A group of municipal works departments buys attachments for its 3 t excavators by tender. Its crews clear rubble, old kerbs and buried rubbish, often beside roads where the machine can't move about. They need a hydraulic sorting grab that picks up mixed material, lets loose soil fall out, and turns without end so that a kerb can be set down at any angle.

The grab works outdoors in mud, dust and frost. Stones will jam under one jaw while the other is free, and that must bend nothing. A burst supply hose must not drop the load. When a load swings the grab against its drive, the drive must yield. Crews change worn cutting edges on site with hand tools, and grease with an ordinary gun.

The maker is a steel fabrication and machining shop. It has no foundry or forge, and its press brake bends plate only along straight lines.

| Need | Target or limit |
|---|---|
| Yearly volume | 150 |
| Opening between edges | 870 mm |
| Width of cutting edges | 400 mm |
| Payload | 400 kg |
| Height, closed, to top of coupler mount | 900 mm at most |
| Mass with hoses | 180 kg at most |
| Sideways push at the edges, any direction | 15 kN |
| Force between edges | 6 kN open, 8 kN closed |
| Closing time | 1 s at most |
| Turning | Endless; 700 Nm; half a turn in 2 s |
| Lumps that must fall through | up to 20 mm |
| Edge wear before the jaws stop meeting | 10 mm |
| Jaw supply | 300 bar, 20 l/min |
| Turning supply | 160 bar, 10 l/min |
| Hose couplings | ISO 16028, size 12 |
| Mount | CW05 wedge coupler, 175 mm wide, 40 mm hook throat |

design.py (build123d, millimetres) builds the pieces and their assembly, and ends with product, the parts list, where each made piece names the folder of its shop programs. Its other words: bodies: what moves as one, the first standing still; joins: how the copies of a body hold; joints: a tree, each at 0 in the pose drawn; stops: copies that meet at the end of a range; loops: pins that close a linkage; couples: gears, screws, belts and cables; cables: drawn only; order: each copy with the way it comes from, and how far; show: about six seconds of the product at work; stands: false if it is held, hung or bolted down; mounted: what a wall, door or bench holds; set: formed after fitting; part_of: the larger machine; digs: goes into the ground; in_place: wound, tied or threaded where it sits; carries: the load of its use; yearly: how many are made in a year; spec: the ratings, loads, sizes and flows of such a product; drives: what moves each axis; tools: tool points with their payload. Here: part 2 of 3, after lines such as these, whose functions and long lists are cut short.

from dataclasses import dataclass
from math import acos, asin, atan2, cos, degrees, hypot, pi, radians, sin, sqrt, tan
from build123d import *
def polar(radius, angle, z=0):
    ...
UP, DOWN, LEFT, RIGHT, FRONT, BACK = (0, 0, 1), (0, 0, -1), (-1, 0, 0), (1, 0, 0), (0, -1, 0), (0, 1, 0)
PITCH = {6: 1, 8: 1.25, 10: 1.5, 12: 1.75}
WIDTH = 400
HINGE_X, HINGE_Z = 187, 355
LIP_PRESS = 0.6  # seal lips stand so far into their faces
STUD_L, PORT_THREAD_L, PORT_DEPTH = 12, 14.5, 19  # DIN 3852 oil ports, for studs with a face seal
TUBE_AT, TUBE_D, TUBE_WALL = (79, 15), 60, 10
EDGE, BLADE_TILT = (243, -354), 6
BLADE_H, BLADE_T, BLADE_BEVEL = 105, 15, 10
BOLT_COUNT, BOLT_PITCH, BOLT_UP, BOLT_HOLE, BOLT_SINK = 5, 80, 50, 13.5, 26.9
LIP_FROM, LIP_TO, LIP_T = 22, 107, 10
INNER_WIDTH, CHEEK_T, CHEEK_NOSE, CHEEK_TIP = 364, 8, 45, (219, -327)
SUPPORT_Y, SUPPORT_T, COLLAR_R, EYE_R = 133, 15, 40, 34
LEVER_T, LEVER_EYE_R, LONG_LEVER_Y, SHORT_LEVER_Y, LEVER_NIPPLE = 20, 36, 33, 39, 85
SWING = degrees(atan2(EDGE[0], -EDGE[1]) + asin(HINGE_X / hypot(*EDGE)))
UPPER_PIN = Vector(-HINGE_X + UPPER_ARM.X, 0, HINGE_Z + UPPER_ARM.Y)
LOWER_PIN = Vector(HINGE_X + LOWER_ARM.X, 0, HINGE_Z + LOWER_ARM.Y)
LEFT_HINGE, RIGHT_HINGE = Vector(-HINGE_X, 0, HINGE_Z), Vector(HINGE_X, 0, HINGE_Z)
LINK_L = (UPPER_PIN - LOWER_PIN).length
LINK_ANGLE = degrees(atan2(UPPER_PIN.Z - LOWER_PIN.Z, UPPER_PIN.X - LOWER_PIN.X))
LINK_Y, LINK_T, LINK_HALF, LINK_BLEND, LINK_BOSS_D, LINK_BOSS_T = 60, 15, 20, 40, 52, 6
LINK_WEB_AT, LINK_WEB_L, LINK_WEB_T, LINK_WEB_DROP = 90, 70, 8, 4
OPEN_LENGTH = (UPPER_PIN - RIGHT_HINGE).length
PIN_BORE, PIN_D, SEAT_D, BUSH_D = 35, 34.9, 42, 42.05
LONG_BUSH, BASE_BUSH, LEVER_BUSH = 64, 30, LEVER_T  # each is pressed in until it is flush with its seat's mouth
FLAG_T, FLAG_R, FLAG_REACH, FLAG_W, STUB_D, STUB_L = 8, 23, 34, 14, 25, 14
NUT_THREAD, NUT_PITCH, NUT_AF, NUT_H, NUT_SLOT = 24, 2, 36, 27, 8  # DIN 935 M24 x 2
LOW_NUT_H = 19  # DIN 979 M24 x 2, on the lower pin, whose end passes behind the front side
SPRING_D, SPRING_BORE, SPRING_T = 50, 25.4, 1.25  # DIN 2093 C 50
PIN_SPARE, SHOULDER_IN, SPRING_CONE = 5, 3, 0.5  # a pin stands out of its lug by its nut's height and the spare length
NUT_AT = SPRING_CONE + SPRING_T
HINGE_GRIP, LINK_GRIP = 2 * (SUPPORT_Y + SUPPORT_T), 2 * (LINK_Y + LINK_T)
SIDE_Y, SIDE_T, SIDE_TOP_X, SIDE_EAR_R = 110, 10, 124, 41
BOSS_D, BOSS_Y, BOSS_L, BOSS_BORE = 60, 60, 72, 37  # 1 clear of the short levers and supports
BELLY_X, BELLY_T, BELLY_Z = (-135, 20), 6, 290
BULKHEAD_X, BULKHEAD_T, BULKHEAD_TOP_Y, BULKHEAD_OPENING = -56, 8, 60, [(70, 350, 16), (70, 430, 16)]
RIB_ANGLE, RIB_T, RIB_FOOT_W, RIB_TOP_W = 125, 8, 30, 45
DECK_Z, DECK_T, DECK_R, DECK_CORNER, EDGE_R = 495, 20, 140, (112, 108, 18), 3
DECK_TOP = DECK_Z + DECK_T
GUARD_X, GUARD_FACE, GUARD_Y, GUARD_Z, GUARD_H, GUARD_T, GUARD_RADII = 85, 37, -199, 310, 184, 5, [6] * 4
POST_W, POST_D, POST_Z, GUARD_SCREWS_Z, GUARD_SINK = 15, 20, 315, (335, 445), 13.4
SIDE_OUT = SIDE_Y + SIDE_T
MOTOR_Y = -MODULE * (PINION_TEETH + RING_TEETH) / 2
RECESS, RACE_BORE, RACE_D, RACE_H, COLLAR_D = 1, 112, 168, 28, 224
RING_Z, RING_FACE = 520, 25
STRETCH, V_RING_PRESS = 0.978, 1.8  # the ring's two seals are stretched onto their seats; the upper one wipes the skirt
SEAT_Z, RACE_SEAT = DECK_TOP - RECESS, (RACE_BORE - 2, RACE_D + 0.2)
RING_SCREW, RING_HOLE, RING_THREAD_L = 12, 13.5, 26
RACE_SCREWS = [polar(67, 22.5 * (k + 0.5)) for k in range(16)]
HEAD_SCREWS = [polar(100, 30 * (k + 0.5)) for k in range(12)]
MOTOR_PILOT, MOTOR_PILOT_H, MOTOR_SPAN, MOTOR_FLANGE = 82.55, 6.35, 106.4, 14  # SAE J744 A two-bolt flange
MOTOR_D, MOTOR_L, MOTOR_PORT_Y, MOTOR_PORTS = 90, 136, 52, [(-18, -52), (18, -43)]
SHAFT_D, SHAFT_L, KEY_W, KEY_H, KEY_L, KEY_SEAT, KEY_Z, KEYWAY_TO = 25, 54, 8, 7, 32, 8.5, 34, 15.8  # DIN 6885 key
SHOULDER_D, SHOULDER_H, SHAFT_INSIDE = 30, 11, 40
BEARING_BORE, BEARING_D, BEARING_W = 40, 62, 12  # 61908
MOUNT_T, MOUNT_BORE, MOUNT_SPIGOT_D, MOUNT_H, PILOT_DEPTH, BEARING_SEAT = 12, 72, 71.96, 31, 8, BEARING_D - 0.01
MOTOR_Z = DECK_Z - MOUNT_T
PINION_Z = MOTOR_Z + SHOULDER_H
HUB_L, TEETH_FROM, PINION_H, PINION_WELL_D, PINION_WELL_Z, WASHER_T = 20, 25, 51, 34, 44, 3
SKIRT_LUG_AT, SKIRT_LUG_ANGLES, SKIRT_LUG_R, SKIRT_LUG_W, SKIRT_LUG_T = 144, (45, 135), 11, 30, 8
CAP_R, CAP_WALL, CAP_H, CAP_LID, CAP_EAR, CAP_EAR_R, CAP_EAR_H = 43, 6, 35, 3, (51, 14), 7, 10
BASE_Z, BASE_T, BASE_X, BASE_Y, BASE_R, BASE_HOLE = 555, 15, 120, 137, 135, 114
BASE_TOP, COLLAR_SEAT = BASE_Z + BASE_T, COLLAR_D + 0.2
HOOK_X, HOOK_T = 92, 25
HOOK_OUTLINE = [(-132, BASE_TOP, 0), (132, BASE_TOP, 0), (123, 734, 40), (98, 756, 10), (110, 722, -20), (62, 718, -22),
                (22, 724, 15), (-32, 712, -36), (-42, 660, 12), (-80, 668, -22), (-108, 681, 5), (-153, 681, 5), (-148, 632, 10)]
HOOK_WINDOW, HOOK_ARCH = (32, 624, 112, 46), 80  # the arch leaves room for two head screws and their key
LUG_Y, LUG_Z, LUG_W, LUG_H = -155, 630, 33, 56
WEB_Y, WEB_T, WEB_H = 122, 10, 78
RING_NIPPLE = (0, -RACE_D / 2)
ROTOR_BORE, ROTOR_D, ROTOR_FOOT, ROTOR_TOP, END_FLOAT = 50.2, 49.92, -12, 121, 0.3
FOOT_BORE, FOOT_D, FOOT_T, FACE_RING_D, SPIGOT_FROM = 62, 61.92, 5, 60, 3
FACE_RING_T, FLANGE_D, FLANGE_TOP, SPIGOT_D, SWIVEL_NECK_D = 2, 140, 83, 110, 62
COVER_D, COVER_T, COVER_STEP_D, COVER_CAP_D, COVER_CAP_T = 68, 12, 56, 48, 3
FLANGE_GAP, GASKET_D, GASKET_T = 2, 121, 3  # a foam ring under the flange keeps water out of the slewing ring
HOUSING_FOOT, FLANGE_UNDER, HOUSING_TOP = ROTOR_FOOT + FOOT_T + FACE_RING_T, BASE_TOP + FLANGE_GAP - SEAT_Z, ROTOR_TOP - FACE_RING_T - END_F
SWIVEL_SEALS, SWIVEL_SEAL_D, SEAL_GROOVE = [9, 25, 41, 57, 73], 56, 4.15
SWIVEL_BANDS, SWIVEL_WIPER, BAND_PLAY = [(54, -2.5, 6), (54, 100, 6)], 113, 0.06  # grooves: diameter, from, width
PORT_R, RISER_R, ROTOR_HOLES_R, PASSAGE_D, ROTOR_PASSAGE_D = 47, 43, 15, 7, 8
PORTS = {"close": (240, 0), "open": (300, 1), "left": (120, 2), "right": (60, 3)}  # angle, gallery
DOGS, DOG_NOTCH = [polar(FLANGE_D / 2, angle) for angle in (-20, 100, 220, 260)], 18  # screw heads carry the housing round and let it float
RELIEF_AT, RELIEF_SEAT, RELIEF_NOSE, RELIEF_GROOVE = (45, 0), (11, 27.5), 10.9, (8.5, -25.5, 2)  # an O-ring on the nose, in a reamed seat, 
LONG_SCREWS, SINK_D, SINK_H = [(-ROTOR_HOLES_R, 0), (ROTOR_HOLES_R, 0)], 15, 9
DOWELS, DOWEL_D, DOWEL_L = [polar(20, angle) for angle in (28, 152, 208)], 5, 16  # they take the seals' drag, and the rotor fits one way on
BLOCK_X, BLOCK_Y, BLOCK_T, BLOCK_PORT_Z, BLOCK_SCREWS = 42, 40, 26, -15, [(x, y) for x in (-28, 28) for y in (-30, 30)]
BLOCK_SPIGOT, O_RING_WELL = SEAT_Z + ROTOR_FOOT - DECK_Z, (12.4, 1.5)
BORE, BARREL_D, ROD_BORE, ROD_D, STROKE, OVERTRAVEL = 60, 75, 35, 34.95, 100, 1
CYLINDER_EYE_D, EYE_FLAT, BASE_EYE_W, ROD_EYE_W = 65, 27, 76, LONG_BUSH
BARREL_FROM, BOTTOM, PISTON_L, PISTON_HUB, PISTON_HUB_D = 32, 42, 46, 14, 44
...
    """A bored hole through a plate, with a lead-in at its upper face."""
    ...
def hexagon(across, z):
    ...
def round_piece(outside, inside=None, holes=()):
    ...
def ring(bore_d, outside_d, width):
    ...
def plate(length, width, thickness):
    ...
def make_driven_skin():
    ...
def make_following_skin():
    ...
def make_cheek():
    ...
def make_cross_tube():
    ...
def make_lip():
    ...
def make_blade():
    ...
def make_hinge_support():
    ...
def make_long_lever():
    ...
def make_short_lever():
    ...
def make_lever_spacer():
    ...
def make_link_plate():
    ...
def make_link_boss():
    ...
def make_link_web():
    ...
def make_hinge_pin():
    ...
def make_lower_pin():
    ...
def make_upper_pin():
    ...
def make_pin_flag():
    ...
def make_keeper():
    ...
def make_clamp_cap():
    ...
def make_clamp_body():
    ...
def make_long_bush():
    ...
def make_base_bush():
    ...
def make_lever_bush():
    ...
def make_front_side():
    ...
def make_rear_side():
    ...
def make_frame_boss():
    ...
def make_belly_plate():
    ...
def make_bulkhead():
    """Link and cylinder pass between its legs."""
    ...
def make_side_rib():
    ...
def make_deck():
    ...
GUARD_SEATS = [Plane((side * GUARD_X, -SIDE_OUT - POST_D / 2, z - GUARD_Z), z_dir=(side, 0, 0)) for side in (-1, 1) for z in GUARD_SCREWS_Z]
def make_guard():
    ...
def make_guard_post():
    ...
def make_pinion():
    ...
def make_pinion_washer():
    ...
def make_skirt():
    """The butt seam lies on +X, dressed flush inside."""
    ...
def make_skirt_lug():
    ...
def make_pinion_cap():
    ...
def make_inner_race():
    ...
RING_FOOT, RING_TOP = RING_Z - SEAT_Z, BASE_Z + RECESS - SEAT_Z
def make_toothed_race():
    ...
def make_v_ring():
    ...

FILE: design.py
def make_race_seal():
    gap = RING_Z - DECK_TOP
    return round_piece([(RACE_D + 14, 0), (RACE_D + 14, gap / 2), (RACE_D + 22, gap + LIP_PRESS), (RACE_D + 18, gap + LIP_PRESS), (RACE_D + 14, gap)], [(RACE_D * STRETCH, 0), (RACE_D * STRETCH, gap)])


def motor_outline():
    return outline([(0, 0, MOTOR_D / 2), (MOTOR_SPAN / 2, 0, 12), (0, 0, MOTOR_D / 2), (-MOTOR_SPAN / 2, 0, 12)])


def make_motor_flange():
    with BuildPart() as piece:
        extrude(motor_outline(), MOUNT_T, dir=UP)
        Cylinder(MOUNT_SPIGOT_D / 2, MOUNT_H, align=STANDING)
        chamfer(piece.edges().sort_by(Axis.Z)[-1], 0.5)
        bore([(0, 0)], BEARING_SEAT, MOUNT_H)
        revolve(section([(MOTOR_PILOT + 1, 0), (MOTOR_PILOT, 0.5), (MOTOR_PILOT, PILOT_DEPTH)]), Axis.Z, mode=Mode.SUBTRACT)
        pierce([(x, 0) for x, _ in MOTOR_SCREWS], 13.5)
    return piece.part


def make_motor():
    with BuildPart() as piece:
        Cylinder(MOTOR_D / 2 - 1, MOTOR_L, align=HANGING)
        groove([(MOTOR_D - 14, -76, 76 - MOTOR_FLANGE)], MOTOR_D)
        extrude(motor_outline(), MOTOR_FLANGE, dir=DOWN)
        Cylinder(MOTOR_PILOT / 2 - 0.03, MOTOR_PILOT_H, align=STANDING)
        with Locations((0, MOTOR_PORT_Y / 2, -48)):
            Box(64, MOTOR_PORT_Y, 40)
        pierce([(x, 0) for x, _ in MOTOR_SCREWS], 13.5)
        with Locations((0, 0, MOTOR_PILOT_H)):
            Hole(SHOULDER_D / 2 + 0.03, SHAFT_INSIDE + MOTOR_PILOT_H)
        with Locations(*[Plane((x, MOTOR_PORT_Y, z), z_dir=BACK) for x, z in MOTOR_PORTS]):
            Hole(7, PORT_THREAD_L)  # G1/2 ports with reducers to M14
    return piece.part


def key_plan():
    with BuildSketch(Plane.YZ, mode=Mode.PRIVATE) as sketch:
        SlotOverall(KEY_L, KEY_W, rotation=90)
    return sketch.sketch


def make_motor_shaft():
    with BuildPart() as piece:
        revolve(section(sleeve(SHAFT_D - 0.02, 0, SHAFT_L, 0.5)), Axis.Z)
        revolve(section(sleeve(SHOULDER_D, 0.1 - SHAFT_INSIDE, SHOULDER_H, 0.3)), Axis.Z)
        extrude(Pos(KEY_SEAT, 0, KEY_Z) * key_plan(), KEY_H, mode=Mode.SUBTRACT)
        with Locations((0, 0, SHAFT_L)):
            Hole(4, 18)
    return piece.part


def make_key():
    with BuildPart() as piece:
        extrude(key_plan(), KEY_H)
    return piece.part


# ---------------------------------------------------------------- head and swivel


def base_outline():
    with BuildSketch(mode=Mode.PRIVATE) as sketch:
        RectangleRounded(2 * BASE_X, 2 * BASE_Y, 5)
        Circle(BASE_R)
    return sketch.sketch


def make_head_base():
    with BuildPart() as piece:
        extrude(base_outline(), BASE_T)
        Cylinder(COLLAR_SEAT / 2, RECESS, align=STANDING, mode=Mode.SUBTRACT)
        pierce([(0, 0)], BASE_HOLE)
        pierce(HEAD_SCREWS, RING_HOLE)
        pierce(DOGS, 10)
        pierce([RING_NIPPLE], 6)
    return piece.part


def make_hook_plate():
    y, z, length, height = HOOK_WINDOW
    with BuildPart() as piece:
        extrude(outline(HOOK_OUTLINE), HOOK_T, dir=UP)
        with BuildSketch():
            with Locations((y, z)):
                SlotOverall(length, height)
            with Locations((0, BASE_TOP)):
                RectangleRounded(HOOK_ARCH, 2 * (z - BASE_TOP) + height, height / 2)
        extrude(amount=HOOK_T, mode=Mode.SUBTRACT)
    return piece.part


def make_wedge_lug():
    with BuildPart() as piece:
        extrude(outline([(0, 0, 0), (LUG_W - 13, 13, 12), (LUG_W - 4, LUG_H - 4, 4), (0, LUG_H, 0)]), HOOK_T, dir=UP)
    return piece.part


def make_head_web():
    return plate(2 * HOOK_X, WEB_H, WEB_T)


def make_swivel_housing():
    with BuildPart() as piece:
        revolve(section(HOUSING_OUT, HOUSING_IN), Axis.Z)
        for grooves in HOUSING_GROOVES.values():
            groove(grooves, ROTOR_BORE - 1)
        pierce(DOGS, DOG_NOTCH)
        drill([*HOUSING_PORTS, *HOUSING_RISERS, *RELIEF_CAVITY, RELIEF_WAY, *CROSS_DRILLINGS])
        with Locations((*RELIEF_AT, FLANGE_TOP)):
            Hole(RELIEF_SEAT[0] / 2, RELIEF_SEAT[1])
    return piece.part


def make_swivel_rotor():
    return round_piece(ROTOR_OUT, holes=ROTOR_HOLES)


def make_swivel_cover():
    with BuildPart() as piece:
        revolve(section(COVER_OUT), Axis.Z)
        revolve(section([(COVER_CAP_D, COVER_T), (COVER_CAP_D, COVER_TOP - 0.5), (COVER_CAP_D + 1, COVER_TOP)]), Axis.Z, mode=Mode.SUBTRACT)
        with Locations(*[(x, y, COVER_T) for x, y in LONG_SCREWS]):
            CounterBoreHole(4.5, SINK_D / 2, SINK_H)
    return piece.part


def make_connection_block():
    with BuildPart() as piece:
        Box(2 * BLOCK_X, 2 * BLOCK_Y, BLOCK_T, align=HANGING)
        Cylinder(FOOT_D / 2, BLOCK_SPIGOT, align=STANDING)
        chamfer(piece.edges().sort_by(Axis.Z)[-1], 0.5)
        with Locations(*BLOCK_WAYS.values()):
            Hole(O_RING_WELL[0] / 2, O_RING_WELL[1])
        pierce(BLOCK_SCREWS, 8)
        drill(BLOCK_THREADS + BLOCK_DOWELS + BLOCK_RISERS + list(BLOCK_PORTS.values()) + BLOCK_PASSAGES)
    return piece.part


# ---------------------------------------------------------------- cylinder


def make_rod_eye():
    """The flat on +X takes the rod's pip and the weld; the nipple stands on +Y."""
    with BuildPart() as piece:
        revolve(section(ROD_EYE_OUT, ROD_EYE_IN), Axis.Z)
        split(bisect_by=Plane.YZ.offset(EYE_FLAT), keep=Keep.BOTTOM)
        with Locations(Plane.YZ.offset(EYE_FLAT)):
            Hole(PIP_D / 2, PIP_L)
        drill(EYE_HOLES)
    return piece.part


def base_blank():
    """The eye, and the square end from which collar and spigot are turned."""
    half = [BASE_WAIST, (BASE_EYE_W / 2, BASE_COLLAR - 2, 0), (BASE_EYE_W / 2, BOTTOM + 0.5, 0)]
    return Plane.XZ * outline([(0, 0, CYLINDER_EYE_D / 2), *half, *[(-x, z, r) for x, z, r in half[::-1]]])


def make_cylinder_base():
    with BuildPart() as piece:
        extrude(base_blank(), BASE_EYE_W / 2, both=True)
        revolve(section(BASE_OUT), Axis.Z, mode=Mode.INTERSECT)
        with Locations(*[Plane((0, way[1] * BASE_EYE_W / 2, 0), z_dir=way) for way in (FRONT, BACK)]):
            CounterSinkHole(SEAT_D / 2, SEAT_D / 2 + 1, counter_sink_angle=90)
        drill(BASE_HOLES)
    return piece.part


def make_barrel():
    with BuildPart() as piece:
        revolve(section(BARREL_OUT, BARREL_IN), Axis.Z)
        groove([BARREL_RELIEF], BORE)
        drill([*BARREL_PORTS, BARREL_LOCK])
    return piece.part


def port_block_plan():
    with BuildSketch(mode=Mode.PRIVATE) as sketch:
        Rectangle(PORT_TOP, PORT_W, align=(Align.MIN, Align.CENTER))
        Circle(BARREL_D / 2, mode=Mode.SUBTRACT)
    return sketch.sketch


def make_port_block():
    with BuildPart() as piece:
        extrude(port_block_plan(), PORT_L / 2, both=True)
        fillet(piece.edges().filter_by(Axis.Y).group_by(Axis.X)[-1], PORT_ROUND)
        drill(PORT_BLOCK_HOLES)
    return piece.part


def make_rod():
    with BuildPart() as piece:
        revolve(section(ROD_OUT), Axis.Z)
        groove([ROD_RELIEF], ROD_THREAD + 1)
    return piece.part


def make_piston():
    with BuildPart() as piece:
        revolve(section(PISTON_OUT, PISTON_IN), Axis.Z)
        groove([PISTON_SEAL, *GUIDE_BANDS], BORE)
        groove([PISTON_O_RING], ROD_THREAD)
        drill([PISTON_LOCK])
    return piece.part


def make_gland():
    with BuildPart() as piece:
        revolve(section(GLAND_OUT, GLAND_INSIDE), Axis.Z)
        groove([GLAND_O_RING, GLAND_RELIEF], GLAND_THREAD + 1)
        groove([ROD_SEAL, WIPER], ROD_BORE)
        drill(GLAND_HOLES)
    return piece.part


def make_guide_bush():
    return round_piece(GUIDE_OUT, GUIDE_IN)


# ---------------------------------------------------------------- bought parts


def make_seal(root_d, face_d, width):
    """A lip ring that stands on its groove's root and presses into the face it seals; z = 0 is its middle."""
    way, half = (1 if face_d > root_d else -1), width / 2 - 0.15
    lip = [(face_d - 2 * way, -half), (face_d + 2 * LIP_PRESS * way, -0.5), (face_d + 2 * LIP_PRESS * way, 0.5), (face_d - 2 * way, half)]
    back = [(root_d, -half), (root_d, half)]
    return round_piece(lip, back) if way > 0 else round_piece(back, lip)


def make_guide_band(root_d, face_d, width):
    with BuildPart() as piece:
        revolve(band(root_d, face_d, 0.1, width - 0.2), Axis.Z, 355)
    return piece.part


def make_back_up_ring():
    with BuildPart() as piece:
        revolve(band(GLAND_O_RING[0], BORE, 0, BACKUP_T), Axis.Z, 359)
    return piece.part


def make_o_ring(bore_d, cord):
    with BuildPart() as piece:
        Torus((bore_d + cord) / 2, cord / 2)
    return piece.part


KEY_SIZE = {6: 5, 8: 6, 10: 8, 12: 10}


def screw(d, length, head, key, key_depth):
    with BuildPart() as piece:
        revolve(section([(d - 1.2, -length), (d, 0.6 - length), *head]), Axis.Z)
        extrude(hexagon(key, head[-1][1]), -key_depth, mode=Mode.SUBTRACT)
    return piece.part


def make_cap_screw(d, length):
    head = {6: 10, 8: 13, 10: 16, 12: 18}[d]
    return screw(d, length, [(d, 0), (head, 0), (head, 0.9 * d), (head - 0.2 * d, d)], KEY_SIZE[d], 0.55 * d)


def make_sunk_screw(d, length):
    return screw(d, length, [(d, -0.62 * d), (2.24 * d, 0)], 2 * d / 3, 0.44 * d)


def make_button_screw():
    return screw(8, 16, [(8, 0), (14, 0), (14, 0.7), (12, 2.4), (6, 4.4)], 5, 2.6)


def make_set_screw(d, length):
    return screw(d, length, [(d, 0)], d / 2, 0.4 * length)


def make_dowel():
    return round_piece(sleeve(DOWEL_D, 0, DOWEL_L, 0.3))


def make_blade_nut():
    with BuildPart() as piece:
        extrude(hexagon(18, 0), 12)
        revolve(section(sleeve(21, 0, 12, 1.6), [(12, 0), (12, 12)]), Axis.Z, mode=Mode.INTERSECT)
    return piece.part


def make_castle_nut(height):
    with BuildPart() as piece:
        extrude(hexagon(NUT_AF, 0), height - NUT_SLOT)
        revolve(section(sleeve(NUT_AF + 6, 0, height - NUT_SLOT, 3.2)), Axis.Z, mode=Mode.INTERSECT)
        Cylinder(NUT_AF / 2 - 1, height, align=STANDING)
        Hole(NUT_THREAD / 2)
        with Locations(*[Location((0, 0, height), (0, 0, turn)) for turn in (0, 60, 120)]):
            Box(NUT_AF, 5.5, NUT_SLOT, align=HANGING, mode=Mode.SUBTRACT)
    return piece.part


def make_disc_spring():
    """As fitted: 1.1 of its 1.6 cone is taken up."""
    underside = [(SPRING_BORE, SPRING_CONE), (SPRING_BORE + 3, SPRING_CONE), (SPRING_D - 3, 0), (SPRING_D, 0)]
    return round_piece(underside, [(d, z + SPRING_T) for d, z in underside])


def make_split_pin():
    """Along X, with its eye at +X and its legs spread."""
    crown = NUT_AF / 2 - 1
    with BuildPart() as piece:
        with BuildSketch():
            Polygon((crown + 2, 1.9), (-crown, 1.9), (-crown - 4, 7), (-crown - 5.5, 5.8), (-crown - 1, 0), (-crown - 5.5, -5.8), (-crown - 4, -7), (-crown, -1.9), (crown + 2, -1.9), align=None)
            with Locations((crown + 4.4, 0)):
                Circle(4.6)
                Circle(2.4, mode=Mode.SUBTRACT)
        extrude(amount=1.5, both=True)
    return piece.part


def make_nipple():
    with BuildPart() as piece:
        revolve(section([(5, -5), (6, -4.5), (6, 3), (4.5, 4), (4.5, 6), (6.5, 7.5), (4, 10)]), Axis.Z)
        extrude(hexagon(7, 0), 3)
    return piece.part


def make_relief_valve():
    tip = 0.5 - RELIEF_SEAT[1]
    with BuildPart() as piece:
        revolve(section([(RELIEF_NOSE - 1, tip), (RELIEF_NOSE, tip + 0.5), (RELIEF_NOSE, -10), (16, -10), (16, 22), (12, 24), (12, 32), (10, 34)]), Axis.Z)
        groove([RELIEF_GROOVE], RELIEF_NOSE + 1)
        extrude(hexagon(19, 0), 14)
    return piece.part


def make_holding_valve():
    """Its body lies on the base port, and its pipe leads to an eye on the rod port."""
    with BuildPart() as piece:
        with Locations((VALVE_X[0], VALVE_Y, VALVE_Z[0])):
            Box(VALVE_X[1] - VALVE_X[0], VALVE_T, VALVE_Z[1] - VALVE_Z[0], align=(Align.MIN, Align.CENTER, Align.MIN))
        with Locations((PORT_UP, VALVE_Y, VALVE_Z[1])):
            Cylinder(5, CYLINDER_PORTS[1] - VALVE_Z[1], align=STANDING)
        with Locations(Plane((PORT_UP, VALVE_Y, CYLINDER_PORTS[1]), z_dir=BACK)):
            Cylinder(10, VALVE_T)
        cartridge = Plane((CARTRIDGE_X, PORT_W / 2, CARTRIDGE_Z), z_dir=FRONT)
        extrude(cartridge * hexagon(22, 0), 12)
        with Locations(cartridge):
            Cylinder(8, 30, align=STANDING)
        with Locations(*[Plane((PORT_UP, VALVE_Y, z), z_dir=BACK) for z in CYLINDER_PORTS]):
            Cylinder(7.1, VALVE_T, mode=Mode.SUBTRACT)
        with Locations(*VALVE_PORTS):
            Hole(7, PORT_THREAD_L)
    return piece.part


def make_hollow_bolt():
    tip = -VALVE_T - STUD_L
    with BuildPart() as piece:
        revolve(section([(12.5, tip), (14, tip + 1), (14, 0)], [(8, tip), (8, -VALVE_T / 3), (0, -VALVE_T / 3), (0, 0)]), Axis.Z)
        extrude(hexagon(19, 0), 7)
        with Locations(Plane((0, 0, -VALVE_T / 2), z_dir=RIGHT)):
            Cylinder(2.5, 15, mode=Mode.SUBTRACT)
    return piece.part


def make_cover_cap():
    with BuildPart() as piece:
        revolve(section(sleeve(COVER_CAP_D + 0.1, 0, COVER_CAP_T, 0.4)), Axis.Z)
        with Locations((0, 0, COVER_CAP_T)):
            Hole(5, 0.5)
    return piece.part


def make_adapter():
    with BuildPart() as piece:
        revolve(section(sleeve(18, -STUD_L, ADAPTER_H + 9, 0.8)), Axis.Z)
        extrude(hexagon(24, 0), ADAPTER_H - 2)
        Hole(4.5)
    return piece.part


def make_elbow(rise):
    """A 90 degree hose end: union nut on z = 0, bent tube, and the crimped ferrule along +X."""
    with BuildPart() as piece:
        with BuildLine(Plane.XZ, mode=Mode.PRIVATE) as way:
            FilletPolyline((0, 0), (0, rise), (ELBOW_REACH, rise), radius=ELBOW_R)
        with BuildSketch():
            Circle(5)
        sweep(path=way.wire())
        extrude(hexagon(22, 0), 13)
        with Locations(Plane((ELBOW_REACH, 0, rise), z_dir=RIGHT)):
            Cylinder(FERRULE_NECK / 2, FERRULE_NECK_L, align=HANGING)
            with Locations((0, 0, -FERRULE_NECK_L)):
                Cylinder(FERRULE_D / 2, 25, align=HANGING)
        Cylinder(9, 9, align=STANDING, mode=Mode.SUBTRACT)
        with BuildSketch():
            Circle(PASSAGE_D / 2)
        sweep(path=way.wire(), mode=Mode.SUBTRACT)
    return piece.part


def make_banjo():
    with BuildPart() as piece:
        revolve(section([(12.5, -STUD_L), (14, 1 - STUD_L), (14, 0), (21, 0), (21, 2 * BANJO_UP)]), Axis.Z)
        extrude(hexagon(17, 2 * BANJO_UP), 6)
        with Locations(Plane((END_REACH, 0, BANJO_UP), z_dir=RIGHT)):
            Cylinder(5, END_REACH, align=HANGING)
            Cylinder(8, 25, align=HANGING)
            Cylinder(3, END_REACH, align=HANGING, mode=Mode.SUBTRACT)
        with Locations((0, 0, -STUD_L)):
            Cylinder(4, STUD_L + BANJO_UP + 4, align=STANDING, mode=Mode.SUBTRACT)
    return piece.part

def make_coupling(female):
    """ISO 16028 flat-face coupling on its crimped hose tail; the hose enters at z = 0."""
    tail = [(FERRULE_NECK, 0), (FERRULE_NECK, FERRULE_NECK_L), (FERRULE_D, FERRULE_NECK_L), (FERRULE_D, 32), (13, 33), (13, 38), (20, 38), (20, 56), (27, 56)]
    nose = ([(27, 72), (32, 74), (32, 92), (29, 93), (29, 95), (38, 96), (38, COUPLING_L - 2), (35, COUPLING_L)] if female else
            [(27, 86), (30, 87), (30, 96), (22, 97), (22, 101), (25, 102), (25, COUPLING_L - 1), (23, COUPLING_L)])
    with BuildPart() as piece:
        revolve(section(tail + nose), Axis.Z)
        extrude(hexagon(22, 39), 13)
        extrude(hexagon(28, 58), 12)
        with Locations((0, 0, COUPLING_L)):
            Hole(*((12.5, 10) if female else (7, 1)))
        Cylinder(HOSE_D / 2, HOSE_GRIP, align=STANDING, mode=Mode.SUBTRACT)
    return piece.part


# ---------------------------------------------------------------- places
SIDES = (-1, 1)


def upright(x, y, z, turn=0):
    """A sketch stands as seen from the front, and its thickness runs from y toward the front."""
    return Pos(x, y, z) * Rot(90, 0, 0) * Rot(0, 0, turn)


def pair(inner, thickness):
    """Where the backs of a front and a rear plate lie."""
    return (-inner, inner + thickness)


def mouth(hole, sunk=0):
    return Plane(Vector(hole.at) + Vector(hole.along) * sunk, z_dir=-Vector(hole.along)).location


def aimed(at, axis, toward):
    return Plane(Vector(at), x_dir=Vector(toward), z_dir=Vector(axis)).location


def point(place, *local):
    return (place * Pos(*local)).position


def outlet(place):
    """Where the hose leaves a banjo, and which way."""
    return point(place, END_REACH, 0, BANJO_UP), point(place, *RIGHT) - place.position


DRIVEN, FOLLOWING = Pos(LEFT_HINGE) * Rot(0, 0, 180), Pos(RIGHT_HINGE)
SHELLS = (DRIVEN, FOLLOWING)
ON_EDGE = Pos(EDGE[0], 0, EDGE[1]) * Rot(0, BLADE_TILT, 0) * Plane.YZ.location
LINK = upright(*LOWER_PIN, LINK_ANGLE)
NUT_PINS = [(upright(-HINGE_X, HINGE_GRIP / 2, HINGE_Z, 170), HINGE_GRIP, NUT_H), (upright(HINGE_X, HINGE_GRIP / 2, HINGE_Z, 10), HINGE_GRIP, NUT_H),
            (LINK * Pos(0, 0, -LINK_GRIP / 2), LINK_GRIP, LOW_NUT_H)]
PINS = [place for place, *_ in NUT_PINS] + [LINK * Pos(LINK_L, 0, -LINK_GRIP / 2) * Rot(0, 0, 180)]
CLAMP = upright(UPPER_PIN.X, -LINK_GRIP / 2 - 0.1, UPPER_PIN.Z, 65)
ROD_WAY = (UPPER_PIN - RIGHT_HINGE).normalized()
CYLINDER = aimed(RIGHT_HINGE, ROD_WAY, Vector(BACK).cross(ROD_WAY))
BASE_EYE, ROD_EYE = CYLINDER * aimed((0, 0, 0), BACK, UP), CYLINDER * aimed((0, 0, OPEN_LENGTH), FRONT, DOWN)
PISTON, GLAND = CYLINDER * Pos(0, 0, BOTTOM + OVERTRAVEL), CYLINDER * Pos(0, 0, GLAND_AT)
BOSSES = [aimed((side * HINGE_X, way[1] * BOSS_Y, HINGE_Z), way, Vector(UP).cross(Vector(way))) for side in SIDES for way in (FRONT, BACK)]
RIB = upright(*RIGHT_HINGE, RIB_ANGLE)
RIBS = [RIB * Pos(BOSS_D / 2, side * RIB_T / 2, -side * SIDE_Y) * Rot(side * 90, 0, 0) for side in SIDES]
LONG_LEVERS = [DRIVEN * upright(0, y, 0) for y in pair(LONG_LEVER_Y, LEVER_T)]
SHORT_LEVERS = [FOLLOWING * upright(0, y, 0) for y in pair(SHORT_LEVER_Y, LEVER_T)]
SPACER = upright(*LOWER_PIN, 30)
SEAT, DECK, MOTOR, PINION = Pos(0, 0, SEAT_Z), Pos(0, 0, DECK_Z), Pos(0, MOTOR_Y, MOTOR_Z), Pos(0, MOTOR_Y, PINION_Z)
ADAPTERS = {way: SEAT * Pos(polar(PORT_R, angle, FLANGE_TOP)) for way, (angle, _) in PORTS.items()}
ELBOWS = {way: ADAPTERS[way] * Pos(0, 0, ADAPTER_H) * Rot(0, 0, SUPPLY[way][0][0]) for way in PORTS}
COUPLINGS = {way: Plane(tail, z_dir=Vector(end) - Vector(tail)) for way, (_, _, tail, end) in SUPPLY.items()}
BLOCK_ENDS = {way: DECK * aimed(h.at, -Vector(h.along), BACK if h.along == LEFT else RIGHT) * Rot(0, 0, INNER[way][0][0]) for way, h in BLOCK_PORTS.items()}
DRIVE_PORTS = [CYLINDER * port.location for port in VALVE_PORTS] + [MOTOR * aimed((x, MOTOR_PORT_Y, z), BACK, RIGHT) for x, z in MOTOR_PORTS]
DRIVE_ENDS = {way: port * Rot(0, 0, INNER[way][0][1]) for way, port in zip(PORTS, DRIVE_PORTS)}


def supply_path(way):
    (heading, rise), points, tail, _ = SUPPLY[way]
    return Spline(point(ELBOWS[way], ELBOW_REACH, 0, rise), *points, tail, tangents=(polar(1, heading), COUPLINGS[way].z_dir), tangent_scalars=(1, 1)).edge()


def make_hose_guard(way):
    """Coiled wire over a supply hose; its end turns lie over the necks of the ferrules."""
    hose = supply_path(way)
    path = Wire([Edge.make_line(hose @ 0 - hose % 0 * COIL_LAP, hose @ 0), hose, Edge.make_line(hose @ 1, hose @ 1 + hose % 1 * COIL_LAP)])
    turns = round(path.length / COIL_PITCH)
    centres, side, points = path.positions([k / (6 * turns) for k in range(6 * turns + 1)]), Vector(UP), []
    for k, (centre, onward) in enumerate(zip(centres, centres[1:])):
        ahead = (onward - centre).normalized()
        side = (side - ahead * side.dot(ahead)).normalized()
        points.append(point(aimed(centre, ahead, side), *polar(COIL_D / 2, 60 * k)))
    helix, spans = Edge.make_spline(points), turns // 2
    with BuildPart() as piece:
        with BuildSketch(Plane(helix @ 0, x_dir=points[0] - centres[0], z_dir=helix % 0)):
            Rectangle(COIL_WIRE, COIL_WIRE)
        sweep(path=Wire([helix.trim(k / spans, (k + 1) / spans) for k in range(spans)]), is_frenet=True, clean=False)
    return piece.part


def supply_hose(way):
    path = supply_path(way)
    return {"d": HOSE_D, "finish": "black rubber", "through": [*[["head", path @ (k / 30), path % (k / 30)] for k in range(31)], ["head", path @ 1 + path % 1 * HOSE_GRIP, path % 1]]}


def inner_path(way):
    (start, out), (end, back) = outlet(BLOCK_ENDS[way]), outlet(DRIVE_ENDS[way])
    return Spline(start, *INNER[way][1], end, tangents=(out, -back), tangent_scalars=(1, 1)).edge()


def inner_hose(way):
    """The last stretch of a jaw hose rocks with the barrel."""
    path, bodies = inner_path(way), ["frame"] * 10 + ["barrel" if way in ("close", "open") else "frame"] * 3
    return {"d": HOSE_D, "finish": "black rubber", "through": [[body, path @ (k / 12), path % (k / 12)] for k, body in enumerate(bodies)]}


if __name__ == "__main__":
    cheek, tube, lip, blade, support = make_cheek(), make_cross_tube(), make_lip(), make_blade(), make_hinge_support()
    blade_bolt, blade_nut, nipple, long_bush, lever_bush = make_sunk_screw(12, 40), make_blade_nut(), make_nipple(), make_long_bush(), make_lever_bush()
    race_screw, head_screw, banjo = make_cap_screw(RING_SCREW, 45), make_cap_screw(RING_SCREW, 35), make_banjo()
    assembly = Compound(children=[
        Pos(0, 0, BASE_Z) * make_head_base(),  # Head base-1
        *[Pos(x, 0, 0) * Plane.YZ.location * make_hook_plate() for x in (-HOOK_X - HOOK_T, HOOK_X)],  # Hook plate
        *[Pos(side * (HOOK_X + HOOK_T), LUG_Y + HOOK_T / 2, LUG_Z) * Rot(0, 0, 90 - 90 * side) * upright(0, HOOK_T / 2, 0) * make_wedge_lug() for side in SIDES],  # Wedge lug
        upright(0, WEB_Y + WEB_T, BASE_TOP + WEB_H / 2) * make_head_web(),  # Head web-1
        *[Pos(p.X, p.Y, BASE_TOP) * head_screw for p in HEAD_SCREWS],  # Head screw
        *[Pos(p.X, p.Y, BASE_TOP) * make_cap_screw(10, 12) for p in DOGS],  # Drive screw
        SEAT * make_toothed_race(),  # Toothed race-1
        SEAT * make_inner_race(),  # Inner race-1
        Pos(0, 0, RING_Z + RING_FACE + 1) * make_v_ring(),  # V ring-1
        Pos(0, 0, DECK_TOP) * make_race_seal(),  # Race seal-1
        *[SEAT * Pos(p.X, p.Y, RACE_H) * race_screw for p in RACE_SCREWS],  # Race screw
        SEAT * make_swivel_housing(),  # Swivel housing-1
        SEAT * Pos(0, 0, FLANGE_UNDER - GASKET_T) * ring(SPIGOT_D, GASKET_D, GASKET_T),  # Flange gasket-1
        SEAT * make_swivel_rotor(),  # Swivel rotor-1
        *[SEAT * Pos(p.X, p.Y, ROTOR_FOOT - DOWEL_L / 2) * make_dowel() for p in DOWELS],  # Dowel
        SEAT * Pos(0, 0, ROTOR_TOP) * make_swivel_cover(),  # Swivel cover-1
        SEAT * Pos(0, 0, ROTOR_TOP + COVER_T) * make_cover_cap(),  # Cover cap-1
        *[SEAT * Pos(x, y, ROTOR_TOP + COVER_T - SINK_H) * make_cap_screw(8, 150) for x, y in LONG_SCREWS],  # Swivel screw
        *[SEAT * Pos(0, 0, z) * make_seal(SWIVEL_SEAL_D, ROTOR_D, SEAL_GROOVE) for z in SWIVEL_SEALS],  # Swivel seal
        SEAT * Pos(0, 0, SWIVEL_WIPER) * make_seal(SWIVEL_SEAL_D, ROTOR_D, SEAL_GROOVE),  # Swivel wiper-1
        *[SEAT * Pos(0, 0, z) * make_guide_band(d, ROTOR_D + BAND_PLAY, width) for d, z, width in SWIVEL_BANDS],  # Swivel guide band
        *[SEAT * Pos(0, 0, z) * ring(ROTOR_BORE, FACE_RING_D, FACE_RING_T) for z in (HOUSING_FOOT - FACE_RING_T, HOUSING_TOP)],  # Face ring
        *[SEAT * mouth(hole, 0.5) * make_set_screw(8, 8) for hole in CROSS_DRILLINGS],  # Plug
        SEAT * mouth(RELIEF_CAVITY[0]) * make_relief_valve(),  # Relief valve-1
        SEAT * mouth(RELIEF_CAVITY[0], -RELIEF_GROOVE[1] - RELIEF_GROOVE[2] / 2) * make_o_ring(RELIEF_GROOVE[0], 1.5),  # Relief O ring-1
        *[place * make_adapter() for place in ADAPTERS.values()],  # Adapter
        *[ELBOWS[way] * make_elbow(SUPPLY[way][0][1]) for way in ("close", "open", "right")],  # Elbow
        ELBOWS["left"] * make_elbow(SUPPLY["left"][0][1]),  # Long elbow-1
        *[COUPLINGS[way].location * make_coupling(True) for way in ("left", "open")],  # Female coupling
        *[COUPLINGS[way].location * make_coupling(False) for way in ("right", "close")],  # Male coupling
        Location() * make_hose_guard("close"),  # Closing hose guard-1
        Location() * make_hose_guard("open"),  # Opening hose guard-1
        Location() * make_hose_guard("left"),  # Left turn hose guard-1
        Location() * make_hose_guard("right"),  # Right turn hose guard-1
        DECK * make_deck(),  # Deck-1
        upright(0, -SIDE_Y, 0) * make_front_side(),  # Front side-1
        upright(0, SIDE_OUT, 0) * make_rear_side(),  # Rear side-1
        Pos(sum(BELLY_X) / 2, 0, BELLY_Z) * make_belly_plate(),  # Belly plate-1
        Plane.YZ.offset(BULKHEAD_X).location * make_bulkhead(),  # Bulkhead-1
        *[place * make_side_rib() for place in RIBS],  # Side rib
        *[place * make_frame_boss() for place in BOSSES],  # Frame boss
        *[place * Pos(0, 0, BOSS_SHOULDER) * Rot(0, 0, 90) * long_bush for place in BOSSES],  # Long bush
        Pos(0, 0, DECK_TOP) * make_skirt(),  # Skirt-1
        *[Rot(0, 0, angle) * Pos(SKIRT_LUG_AT, 0, DECK_TOP) * make_skirt_lug() for angle in SKIRT_LUG_ANGLES],  # Skirt lug
        *[Pos(side * (GUARD_X - GUARD_T - POST_W / 2), -SIDE_OUT - POST_D / 2, POST_Z) * Rot(0, 0, 90 - 90 * side) * make_guard_post() for side in SIDES],  # Guard post
        Pos(0, 0, GUARD_Z) * make_guard(),  # Guard-1
        *[Pos(0, 0, GUARD_Z) * seat.location * make_sunk_screw(6, 16) for seat in GUARD_SEATS],  # Guard screw
        DECK * make_connection_block(),  # Connection block-1
        *[Pos(x, y, DECK_TOP - SINK_H) * make_cap_screw(8, 25) for x, y in BLOCK_SCREWS],  # Block screw
        *[DECK * Pos(p) * Pos(0, 0, -O_RING_WELL[1] / 2) * make_o_ring(8, 2) for p in BLOCK_WAYS.values()],  # Block O ring
        MOTOR * make_motor(),  # Motor-1
        MOTOR * make_motor_shaft(),  # Motor shaft-1
        MOTOR * make_motor_flange(),  # Motor flange-1
        *[Pos(x, y, MOTOR_Z - MOTOR_FLANGE) * Rot(180, 0, 0) * make_cap_screw(12, 45) for x, y in MOTOR_SCREWS],  # Motor screw
        MOTOR * Pos(KEY_SEAT, 0, KEY_Z) * make_key(),  # Key-1
        PINION * Pos(0, 0, HUB_L - BEARING_W) * ring(BEARING_BORE + 7.1, BEARING_D, BEARING_W),  # Bearing outer ring-1
        PINION * Pos(0, 0, HUB_L - BEARING_W) * ring(BEARING_BORE, BEARING_BORE + 7, BEARING_W),  # Bearing inner ring-1
        PINION * make_pinion(),  # Pinion-1
        PINION * Pos(0, 0, PINION_WELL_Z) * make_pinion_washer(),  # Pinion washer-1
        PINION * Pos(0, 0, PINION_WELL_Z + WASHER_T) * make_button_screw(),  # Pinion screw-1
        Pos(0, MOTOR_Y, DECK_TOP) * make_pinion_cap(),  # Pinion cap-1
        *[Pos(x, y, DECK_TOP + CAP_EAR_H) * make_cap_screw(6, 20) for x, y in CAP_SCREWS],  # Cap screw
        *[Pos(x, y, DECK_TOP + SKIRT_LUG_T) * make_cap_screw(6, 20) for x, y, _ in SKIRT_SCREWS],  # Cap screw
        *[place * banjo for place in BLOCK_ENDS.values()],  # Banjo
        *[DRIVE_ENDS[way] * banjo for way in ("left", "right", "close", "open")],  # Banjo
        DRIVEN * upright(0, 0, 0) * make_driven_skin(),  # Driven skin-1
        FOLLOWING * upright(0, 0, 0) * make_following_skin(),  # Following skin-1
        *[shell * upright(0, y, 0) * cheek for shell in SHELLS for y in pair(INNER_WIDTH / 2, CHEEK_T)],  # Cheek
        *[shell * upright(TUBE_AT[0], WIDTH / 2, TUBE_AT[1]) * tube for shell in SHELLS],  # Cross tube
        *[shell * upright(0, y, 0) * support for shell in SHELLS for y in pair(SUPPORT_Y, SUPPORT_T)],  # Hinge support
        *[place * make_long_lever() for place in LONG_LEVERS],  # Long lever
        *[place * make_short_lever() for place in SHORT_LEVERS],  # Short lever
        SPACER * make_lever_spacer(),  # Lever spacer-1
        *[place * Pos(*LONG_LEVER_EYE) * Rot(0, 0, LEVER_NIPPLE) * lever_bush for place in LONG_LEVERS],  # Lever bush
        *[place * Pos(*SHORT_LEVER_EYE) * lever_bush for place in SHORT_LEVERS],  # Lever bush
        *[shell * ON_EDGE * Pos(0, 0, -LIP_T) * lip for shell in SHELLS],  # Lip
        *[shell * ON_EDGE * blade for shell in SHELLS],  # Blade
        *[shell * ON_EDGE * Pos(x, y, BLADE_T) * blade_bolt for shell in SHELLS for x, y in BLADE_BOLTS],  # Blade bolt
        *[shell * ON_EDGE * Pos(x, y, -LIP_T) * Rot(180, 0, 0) * blade_nut for shell in SHELLS for x, y in BLADE_BOLTS],  # Blade nut
        *[LINK * Pos(0, 0, -y) * make_link_plate() for y in pair(LINK_Y, LINK_T)],  # Link plate
        *[LINK * Pos(LINK_L, 0, -y) * make_link_boss() for y in pair(LINK_Y - LINK_BOSS_T, LINK_BOSS_T)],  # Link boss
        LINK * Pos(LINK_WEB_AT, LINK_WEB_DROP, 0) * Rot(-90, 0, 0) * make_link_web(),  # Link web-1
        *[place * make_hinge_pin() for place in PINS[:2]],  # Hinge pin
        PINS[2] * make_lower_pin(),  # Lower pin-1
        PINS[3] * make_upper_pin(),  # Upper pin-1
        *[place * Pos(0, 0, -FLAG_T) * make_pin_flag() for place in PINS],  # Pin flag
        *[place * Pos(0, 0, -FLAG_T) * make_keeper() for place in PINS],  # Keeper
        *[place * Pos(0, 0, grip) * make_disc_spring() for place, grip, _ in NUT_PINS],  # Disc spring
        *[place * Pos(0, 0, HINGE_GRIP + NUT_AT) * make_castle_nut(NUT_H) for place in PINS[:2]],  # Castle nut
        PINS[2] * Pos(0, 0, LINK_GRIP + NUT_AT) * make_castle_nut(LOW_NUT_H),  # Low castle nut-1
        *[place * Pos(0, 0, split_pin_at(grip, nut_h)) * make_split_pin() for place, grip, nut_h in NUT_PINS],  # Split pin
        CLAMP * make_clamp_cap(),  # Clamp cap-1
        CLAMP * Rot(0, 0, 180) * make_clamp_body(),  # Clamp body-1
        *[CLAMP * mouth(hole) * make_cap_screw(6, 35) for hole in CLAMP_HOLES],  # Clamp screw
        CYLINDER * make_barrel(),  # Barrel-1
        CYLINDER * make_cylinder_base(),  # Cylinder base-1
        *[BASE_EYE * Pos(0, 0, z) * make_base_bush() for z in (-BASE_EYE_W / 2, BASE_EYE_W / 2 - BASE_BUSH)],  # Base bush
        *[CYLINDER * Pos(0, 0, z) * make_port_block() for z in CYLINDER_PORTS],  # Port block
        CYLINDER * make_holding_valve(),  # Holding valve-1
        *[CYLINDER * aimed((PORT_UP, PORT_W / 2 + VALVE_T, z), BACK, UP) * make_hollow_bolt() for z in CYLINDER_PORTS],  # Hollow bolt
        GLAND * make_gland(),  # Gland-1
        GLAND * make_guide_bush(),  # Guide bush-1
        GLAND * Pos(0, 0, BACKUP_AT - GLAND_CORD / 2) * make_o_ring(54.6, GLAND_CORD),  # Gland O ring-1
        GLAND * Pos(0, 0, BACKUP_AT) * make_back_up_ring(),  # Back-up ring-1
        GLAND * Pos(0, 0, ROD_SEAL[1] + ROD_SEAL[2] / 2) * make_seal(ROD_SEAL[0], ROD_D, ROD_SEAL[2]),  # Rod seal-1
        GLAND * Pos(0, 0, WIPER[1] + WIPER[2] / 2) * make_seal(WIPER[0], ROD_D, WIPER[2]),  # Wiper-1
        CYLINDER * mouth(BARREL_LOCK, (BARREL_D - GLAND_THREAD) / 2 - 6) * make_set_screw(6, 6),  # Gland lock screw-1
        CYLINDER * Pos(0, 0, ROD_AT) * make_rod(),  # Rod-1
        ROD_EYE * make_rod_eye(),  # Rod eye-1
        ROD_EYE * Pos(0, 0, -LONG_BUSH / 2) * Rot(0, 0, 90) * long_bush,  # Long bush-5
        PISTON * make_piston(),  # Piston-1
        PISTON * Pos(0, 0, PISTON_SEAL[1] + PISTON_SEAL[2] / 2) * make_seal(PISTON_SEAL[0], BORE, PISTON_SEAL[2]),  # Piston seal-1
        *[PISTON * Pos(0, 0, z) * make_guide_band(d, BORE - BAND_PLAY, width) for d, z, width in GUIDE_BANDS],  # Guide band
        PISTON * Pos(0, 0, PISTON_O_RING[1] + PISTON_O_RING[2] / 2) * make_o_ring(25.6, 2),  # Piston O ring-1
        PISTON * mouth(PISTON_LOCK) * make_set_screw(8, 10),  # Piston lock screw-1
        *[place * mouth(BOSS_HOLES[0]) * nipple for place in BOSSES],  # Nipple
        *[place * mouth(EYE_HOLES[0]) * nipple for place in (BASE_EYE, ROD_EYE)],  # Nipple
        *[place * mouth(LONG_LEVER_HOLES[0]) * nipple for place in LONG_LEVERS],  # Nipple
        SPACER * mouth(SPACER_HOLES[0]) * nipple,  # Nipple-9
        Pos(*RING_NIPPLE, BASE_TOP) * nipple,  # Nipple-10
        Pos(0, 0, DECK_TOP) * mouth(SKIRT_HOLES[0]) * nipple,  # Nipple-11
    ])

# ---------------------------------------------------------------- product
ORANGE, BLACK = "#ee5526 paint", "#111114 paint"
PLATE = "structural steel S355"
WEAR = "wear steel 450 HB"
PIN_STEEL, CASE_STEEL, C45 = "alloy steel 42CrMo4", "case-hardening steel 16MnCr5", "steel C45"  # the pins' bar comes quenched and tempered
SLEWING_RING = "crossed-roller slewing ring 112 x 246 x 42, static tilting moment 12 kN m, external gear module 4, 60 teeth"
ORBITAL_MOTOR = "hydraulic orbital motor 100 cm3/rev, 175 bar, SAE A flange, 25 mm keyed shaft"


def made(material, finish, *names):
    return {name: {"folder": name.lower().replace(" ", "_"), "material": material, "finish": finish} for name in names}


def thread(male, d, pitch, start, end):
    """start and end are points, or heights on the piece's axis."""
    start, end = ((0, 0, p) if isinstance(p, (int, float)) else p for p in (start, end))
    return {"male": male, "d": d, "pitch": pitch, "from": start, "to": end}


def steel(name, grams, *threads, finish="zinc steel"):
    return {"bought": name, "material": "steel", "finish": finish, "grams": grams, "threads": list(threads)}


def rubber(name):
    return {"bought": name, "material": "rubber NBR", "finish": "black rubber"}


def urethane(name):
    return {"bought": name, "material": "TPU", "finish": "blue plastic"}


def ptfe(name, **words):
    return {"bought": name, "material": "PTFE", "finish": "brown plastic", **words}


def copies(name, first, last=None):
    return [f"{name}-{k}" for k in (range(first, last + 1) if last else range(1, first + 1))]


def one(*names):
    return [f"{name}-1" for name in names]


def joined(kind, copy, *others):
    return [[copy, other, kind] for other in others]


def put(what, way, travel):
    return {"put": [what] if isinstance(what, str) else what, "from": way, "travel": travel}


def led(what, *moves):
    return {"put": [what], "path": moves}


def group(name, *steps):
    return {"group": name, "steps": [{"put": [steps[0]]}, *steps[1:]]}


def way_of(place, local=UP):
    return point(place, *local) - place.position


def shell_copies(k, skin_name, lever_name):
    return [f"{skin_name}-1", *copies(lever_name, 2), *[f"{name}-{k}" for name in ("Cross tube", "Lip", "Blade", "Hinge pin", "Pin flag", "Keeper", "Disc spring", "Castle nut", "Split pin")],
            *[c for name in ("Cheek", "Hinge support", "Lever bush") for c in copies(name, 2 * k - 1, 2 * k)],
            *[c for name in ("Blade bolt", "Blade nut") for c in copies(name, BOLT_COUNT * (k - 1) + 1, BOLT_COUNT * k)]]


def shell_joins(k, skin_name, lever_name):
    """MAG fillet welds all round; the keeper sits on the rear support."""
    cheeks, lugs = copies("Cheek", 2 * k - 1, 2 * k), copies("Hinge support", 2 * k - 1, 2 * k) + copies(lever_name, 2)
    return [*joined("weld", f"Cross tube-{k}", *lugs, *cheeks), *joined("weld", f"{skin_name}-1", f"Cross tube-{k}", f"Lip-{k}", *lugs, *cheeks),
            *joined("weld", f"Lip-{k}", *cheeks), [f"Keeper-{k}", lugs[k - 1], "weld"],
            *[[bush_copy, lever_copy, "press"] for bush_copy, lever_copy in zip(copies("Lever bush", 2 * k - 1, 2 * k), lugs[2:])]]


def shell_group(k, skin_name, lever_name, *between):
    ends = [way_of(SHELLS[k - 1], way) for way in (FRONT, BACK)]

    def from_both_ends(names, travel):
        return [put(name, end, travel) for name, end in zip(names, ends)]

    first, second = from_both_ends(copies(lever_name, 2), 180)
    return group(f"shell {k}", f"Cross tube-{k}", first, *between, second, *from_both_ends(copies("Hinge support", 2 * k - 1, 2 * k), 80), put(f"Keeper-{k}", BACK, 60),
                 put(f"{skin_name}-1", UP, 400), *from_both_ends(copies("Cheek", 2 * k - 1, 2 * k), 30), put(f"Lip-{k}", way_of(SHELLS[k - 1] * ON_EDGE), 40),
                 *from_both_ends(copies("Lever bush", 2 * k - 1, 2 * k), 30))


def pin_steps(k):
    place, grip, _ = NUT_PINS[k - 1]
    return [put(f"@pin {k}", BACK, grip + 60), put(f"Disc spring-{k}", FRONT, 40), put(NUT_COPIES[k - 1], FRONT, 40), put(f"Split pin-{k}", way_of(place, RIGHT), 42)]


def blade_steps(k):
    out, first, last = way_of(SHELLS[k - 1] * ON_EDGE), BOLT_COUNT * (k - 1) + 1, BOLT_COUNT * k
    return [put(f"Blade-{k}", out, 30), put(copies("Blade bolt", first, last), out, 50), put(copies("Blade nut", first, last), -out, 25)]


PIN_COPIES = ["Hinge pin-1", "Hinge pin-2", "Lower pin-1", "Upper pin-1"]
NUT_COPIES = ["Castle nut-1", "Castle nut-2", "Low castle nut-1"]
HOSE_GUARDS = [f"{line} hose guard" for line in ("Closing", "Opening", "Left turn", "Right turn")]
HOSE_ENDS = {"close": ("Elbow-1", "Male coupling-2"), "open": ("Elbow-2", "Female coupling-2"), "left": ("Long elbow-1", "Female coupling-1"), "right": ("Elbow-3", "Male coupling-1")}
ARCH_SCREWS = {f"Head screw-{k}": p.X for k, p in enumerate(HEAD_SCREWS, 1) if abs(p.X) > HOOK_X}
CYLINDER_UP = way_of(CYLINDER, RIGHT)
JAW_BAR, TURN_BAR, PAYLOAD, CROWD = 300, 160, 400, 15000
SHELL_RANGE = [-0.85, SWING]  # from an opening of 870 to the blades meeting
THRUST = round(JAW_BAR / 10 * pi * BORE ** 2 / 4, -2)

product = {
    "name": "Hydraulic sorting grab with rotator, 870 x 400",
    "yearly": 150,
    "pieces": {
        **made(WEAR, ORANGE, "Driven skin", "Following skin", "Cheek", "Lip", "Blade"),
        **made(PLATE, ORANGE, "Cross tube"),
        **made("mild steel S235", ORANGE, "Guard"),
        **made(PLATE, BLACK, "Hinge support", "Long lever", "Short lever", "Lever spacer", "Keeper", "Pin flag", "Link plate", "Link boss", "Link web", "Clamp cap", "Clamp body",
               "Deck", "Rear side", "Belly plate", "Bulkhead", "Side rib", "Frame boss",
               "Skirt", "Skirt lug", "Guard post", "Pinion cap", "Motor flange", "Head base", "Hook plate", "Wedge lug", "Head web",
               "Cylinder base", "Rod eye", "Port block", "Connection block", "Swivel cover"),
        **made("structural steel S690", BLACK, "Front side"),  # a jam under one jaw stresses it to about 340 MPa
        **made(PLATE, "zinc steel", "Pinion washer"),
        **made(PIN_STEEL, "blackened steel", "Hinge pin", "Lower pin", "Upper pin"),
        **made(CASE_STEEL, "steel", "Long bush", "Base bush", "Lever bush", "Pinion"),
        **made(C45, BLACK, "Swivel housing"),
        **made(C45, "chrome", "Swivel rotor"),
        **made("phosphor bronze", "bronze", "Guide bush"),
        "Barrel": {"folder": "barrel", "material": PLATE, "finish": BLACK, "threads": [thread(False, GLAND_THREAD, GLAND_PITCH, sum(BARREL_RELIEF[1:]), BARREL_TO)]},
        "Gland": {"folder": "gland", "material": C45, "finish": "blackened steel", "threads": [thread(True, GLAND_THREAD, GLAND_PITCH, GLAND_THREAD_FROM, GLAND_RELIEF[1])]},
        "Rod": {"folder": "rod", "material": C45, "finish": "chrome", "threads": [thread(True, ROD_THREAD, ROD_PITCH, 0, ROD_RELIEF[1])]},
        "Piston": {"folder": "piston", "material": C45, "finish": "steel", "threads": [thread(False, ROD_THREAD, ROD_PITCH, 0, ROD_THREAD_L)]},
        "Toothed race": steel(SLEWING_RING, 5500, *[thread(False, RING_SCREW, PITCH[RING_SCREW], (p.X, p.Y, RING_TOP), (p.X, p.Y, RING_TOP - RING_THREAD_L)) for p in HEAD_SCREWS], finish="steel"),
        "Inner race": steel(SLEWING_RING, 2400, finish="steel"),
        "Motor": steel(ORBITAL_MOTOR, 5400, *[thread(False, 14, 1.5, (x, MOTOR_PORT_Y, z), (x, MOTOR_PORT_Y - PORT_THREAD_L, z)) for x, z in MOTOR_PORTS], finish=BLACK),
        "Motor shaft": steel(ORBITAL_MOTOR, 300, thread(False, 8, 1.25, SHAFT_L, SHAFT_L - 18), finish="steel"),
        "Bearing outer ring": steel("ball bearing 61908-2RS, 40 x 62 x 12", 75, finish="steel"),
        "Bearing inner ring": steel("ball bearing 61908-2RS, 40 x 62 x 12", 45, finish="steel"),
        "Key": steel("parallel key DIN 6885 A 8 x 7 x 32", 12, finish="steel"),

        "Relief valve": steel("two-way cross-port relief valve cartridge M16 x 1.5, set to 175 bar", 80, thread(True, 16, 1.5, 0, -10), finish=BLACK),
        "Holding valve": steel("banjo-mounted overcentre valve with rod-side pipe, 35 l/min, pilot ratio 4.5, set to 350 bar", 590,
                               *[thread(False, 14, 1.5, port.origin, port.offset(-PORT_THREAD_L).origin) for port in VALVE_PORTS]),
        "Hollow bolt": steel("hollow bolt M14 x 1.5 x 38 with two bonded seals, 350 bar", 50, thread(True, 14, 1.5, -VALVE_T, -VALVE_T - STUD_L)),
        "Plug": steel("sealing plug DIN 906 M8 x 1, 400 bar", 2, thread(True, 8, 1, 0, -8)),
        "Adapter": steel("straight hydraulic adapter M18 x 1.5 to 12L, 400 bar", 50, thread(True, 18, 1.5, 0, -STUD_L), thread(True, 18, 1.5, ADAPTER_H - 2, ADAPTER_H + 9)),
        "Elbow": steel("crimped hose end DKOL 90 deg M18 x 1.5, 350 bar", 90, thread(False, 18, 1.5, 0, 9)),
        "Long elbow": steel("crimped hose end DKOL 90 deg long drop M18 x 1.5, 350 bar", 100, thread(False, 18, 1.5, 0, 9)),
        "Banjo": steel("crimped banjo hose end with hollow bolt M14 x 1.5, 350 bar", 90, thread(True, 14, 1.5, 0, -STUD_L)),
        "Female coupling": steel("quick coupling socket ISO 16028 size 12 with hose tail, 350 bar", 400),
        "Male coupling": steel("quick coupling plug ISO 16028 size 12 with hose tail, 350 bar", 290),
        **{name: steel("coiled wire hose guard 14.4 inside, galvanised spring steel", 360) for name in HOSE_GUARDS},
        "Nipple": steel("grease nipple DIN 71412 A M6", 3, thread(True, 6, 1, 0, -5)),
        "Castle nut": steel("castle nut DIN 935 M24 x 2", 125, thread(False, NUT_THREAD, NUT_PITCH, 0, NUT_H), finish=BLACK),
        "Low castle nut": steel("low castle nut DIN 979 M24 x 2", 80, thread(False, NUT_THREAD, NUT_PITCH, 0, LOW_NUT_H), finish=BLACK),
        "Disc spring": steel("disc spring washer DIN 2093 50 x 25.4 x 1.25", 14, finish=BLACK),
        "Split pin": {**steel("split pin ISO 1234 5 x 40", 6), "set": True},
        "V ring": rubber("V-ring seal 224, NBR"),
        "Race seal": rubber("slewing ring lip seal 168, NBR"),
        "Swivel seal": urethane("rotary seal 50 x 56 x 4, polyurethane 95 Shore A, 350 bar"),
        "Swivel wiper": urethane("wiper seal 50 x 56 x 4, polyurethane"),
        "Piston seal": urethane("piston seal 60 x 52 x 6, polyurethane 95 Shore A, 400 bar"),
        "Rod seal": urethane("rod seal 35 x 43 x 6, polyurethane 95 Shore A, 400 bar"),
        "Wiper": urethane("wiper seal 35 x 41 x 5, polyurethane"),
        "Gland O ring": rubber("ORING 54.6x3"),
        "Piston O ring": rubber("ORING 25.6x2"),
        "Block O ring": rubber("ORING 8x2"),
        "Relief O ring": rubber("ORING 8.5x1.5"),
        "Back-up ring": ptfe("scarf-cut back-up ring 55.2 x 60 x 1.4", flexible=True),
        "Guide band": ptfe("split piston guide band 60 x 56 x 5.8", flexible=True),
        "Swivel guide band": ptfe("split rod guide band 50 x 54 x 5.8, bronze filled", flexible=True),
        "Cover cap": {"bought": "push-in blanking cap 48", "material": "LDPE", "finish": "black plastic"},
        "Face ring": {"bought": "thrust and dust washer 50 x 60 x 2", "material": "PTFE", "finish": "black plastic"},
        "Flange gasket": {"bought": "closed-cell NBR foam ring 110 x 121 x 3", "material": "foam", "finish": "black rubber"},
        "Dowel": {"bought": "ISO2338 5x16"},
        # Headed screws are class 10.9; all screws in tapped holes are set with medium threadlocker.
        "Head screw": {"bought": "ISO4762 M12x35", "finish": "blackened steel"},
        "Drive screw": {"bought": "ISO4762 M10x12", "finish": "blackened steel"},
        "Race screw": {"bought": "ISO4762 M12x45"},
        "Swivel screw": {"bought": "ISO4762 M8x150", "finish": BLACK},
        "Block screw": {"bought": "ISO4762 M8x25"},
        "Motor screw": {"bought": "ISO4762 M12x45", "finish": "blackened steel"},
        "Cap screw": {"bought": "ISO4762 M6x20", "finish": "blackened steel"},
        "Clamp screw": {"bought": "ISO4762 M6x35"},
        "Pinion screw": {"bought": "ISO7380 M8x16"},
        "Guard screw": {"bought": "ISO10642 M6x16"},
        "Blade bolt": {"bought": "ISO10642 M12x40"},
        "Blade nut": steel("all-metal lock nut DIN 980 V M12, class 10", 17, thread(False, 12, PITCH[12], 0, 12)),
        "Gland lock screw": {"bought": "ISO4026 M6x6"},
        "Piston lock screw": {"bought": "ISO4026 M8x10"},
    },
    "bodies": {
        "head": ["Head base-1"],
        "frame": [*one("Deck", "Front side", "Rear side", "Belly plate", "Bulkhead", "Skirt", "Guard", "Inner race", "Race seal", "Swivel rotor", "Swivel cover", "Cover cap", "Connection block",
                       "Motor", "Motor flange", "Bearing outer ring", "Pinion cap"), *copies("Banjo", 6), "Nipple-11",
                  *[c for name in ("Frame boss", "Long bush", "Nipple", "Guard screw", "Block screw", "Block O ring", "Cap screw") for c in copies(name, 4)],
                  *[c for name in ("Guard post", "Side rib", "Skirt lug", "Swivel screw", "Face ring", "Motor screw") for c in copies(name, 2)],
                  *copies("Race screw", len(RACE_SCREWS)), *copies("Dowel", len(DOWELS))],
        "pinion": one("Pinion", "Motor shaft", "Key", "Bearing inner ring", "Pinion washer", "Pinion screw"),
        "driven shell": [*shell_copies(1, "Driven skin", "Long lever"), "Nipple-7", "Nipple-8"],
        "following shell": [*shell_copies(2, "Following skin", "Short lever"), "Lever spacer-1", "Nipple-9"],
        "link": [*one("Link web", "Lower pin", "Upper pin", "Clamp cap", "Clamp body"), *copies("Link plate", 2), *copies("Link boss", 2), *copies("Clamp screw", 2),
                 *copies("Pin flag", 3, 4), *copies("Keeper", 3, 4), "Disc spring-3", "Low castle nut-1", "Split pin-3"],
        "barrel": [*one("Barrel", "Cylinder base", "Holding valve", "Gland", "Guide bush", "Gland O ring", "Back-up ring", "Rod seal", "Wiper", "Gland lock screw"),
                   *[c for name in ("Base bush", "Port block", "Hollow bolt") for c in copies(name, 2)], *copies("Banjo", 7, 8), "Nipple-5"],
        "rod": [*one("Rod", "Rod eye", "Piston", "Piston seal", "Piston O ring", "Piston lock screw"), *copies("Guide band", 2), "Long bush-5", "Nipple-6"],
    },
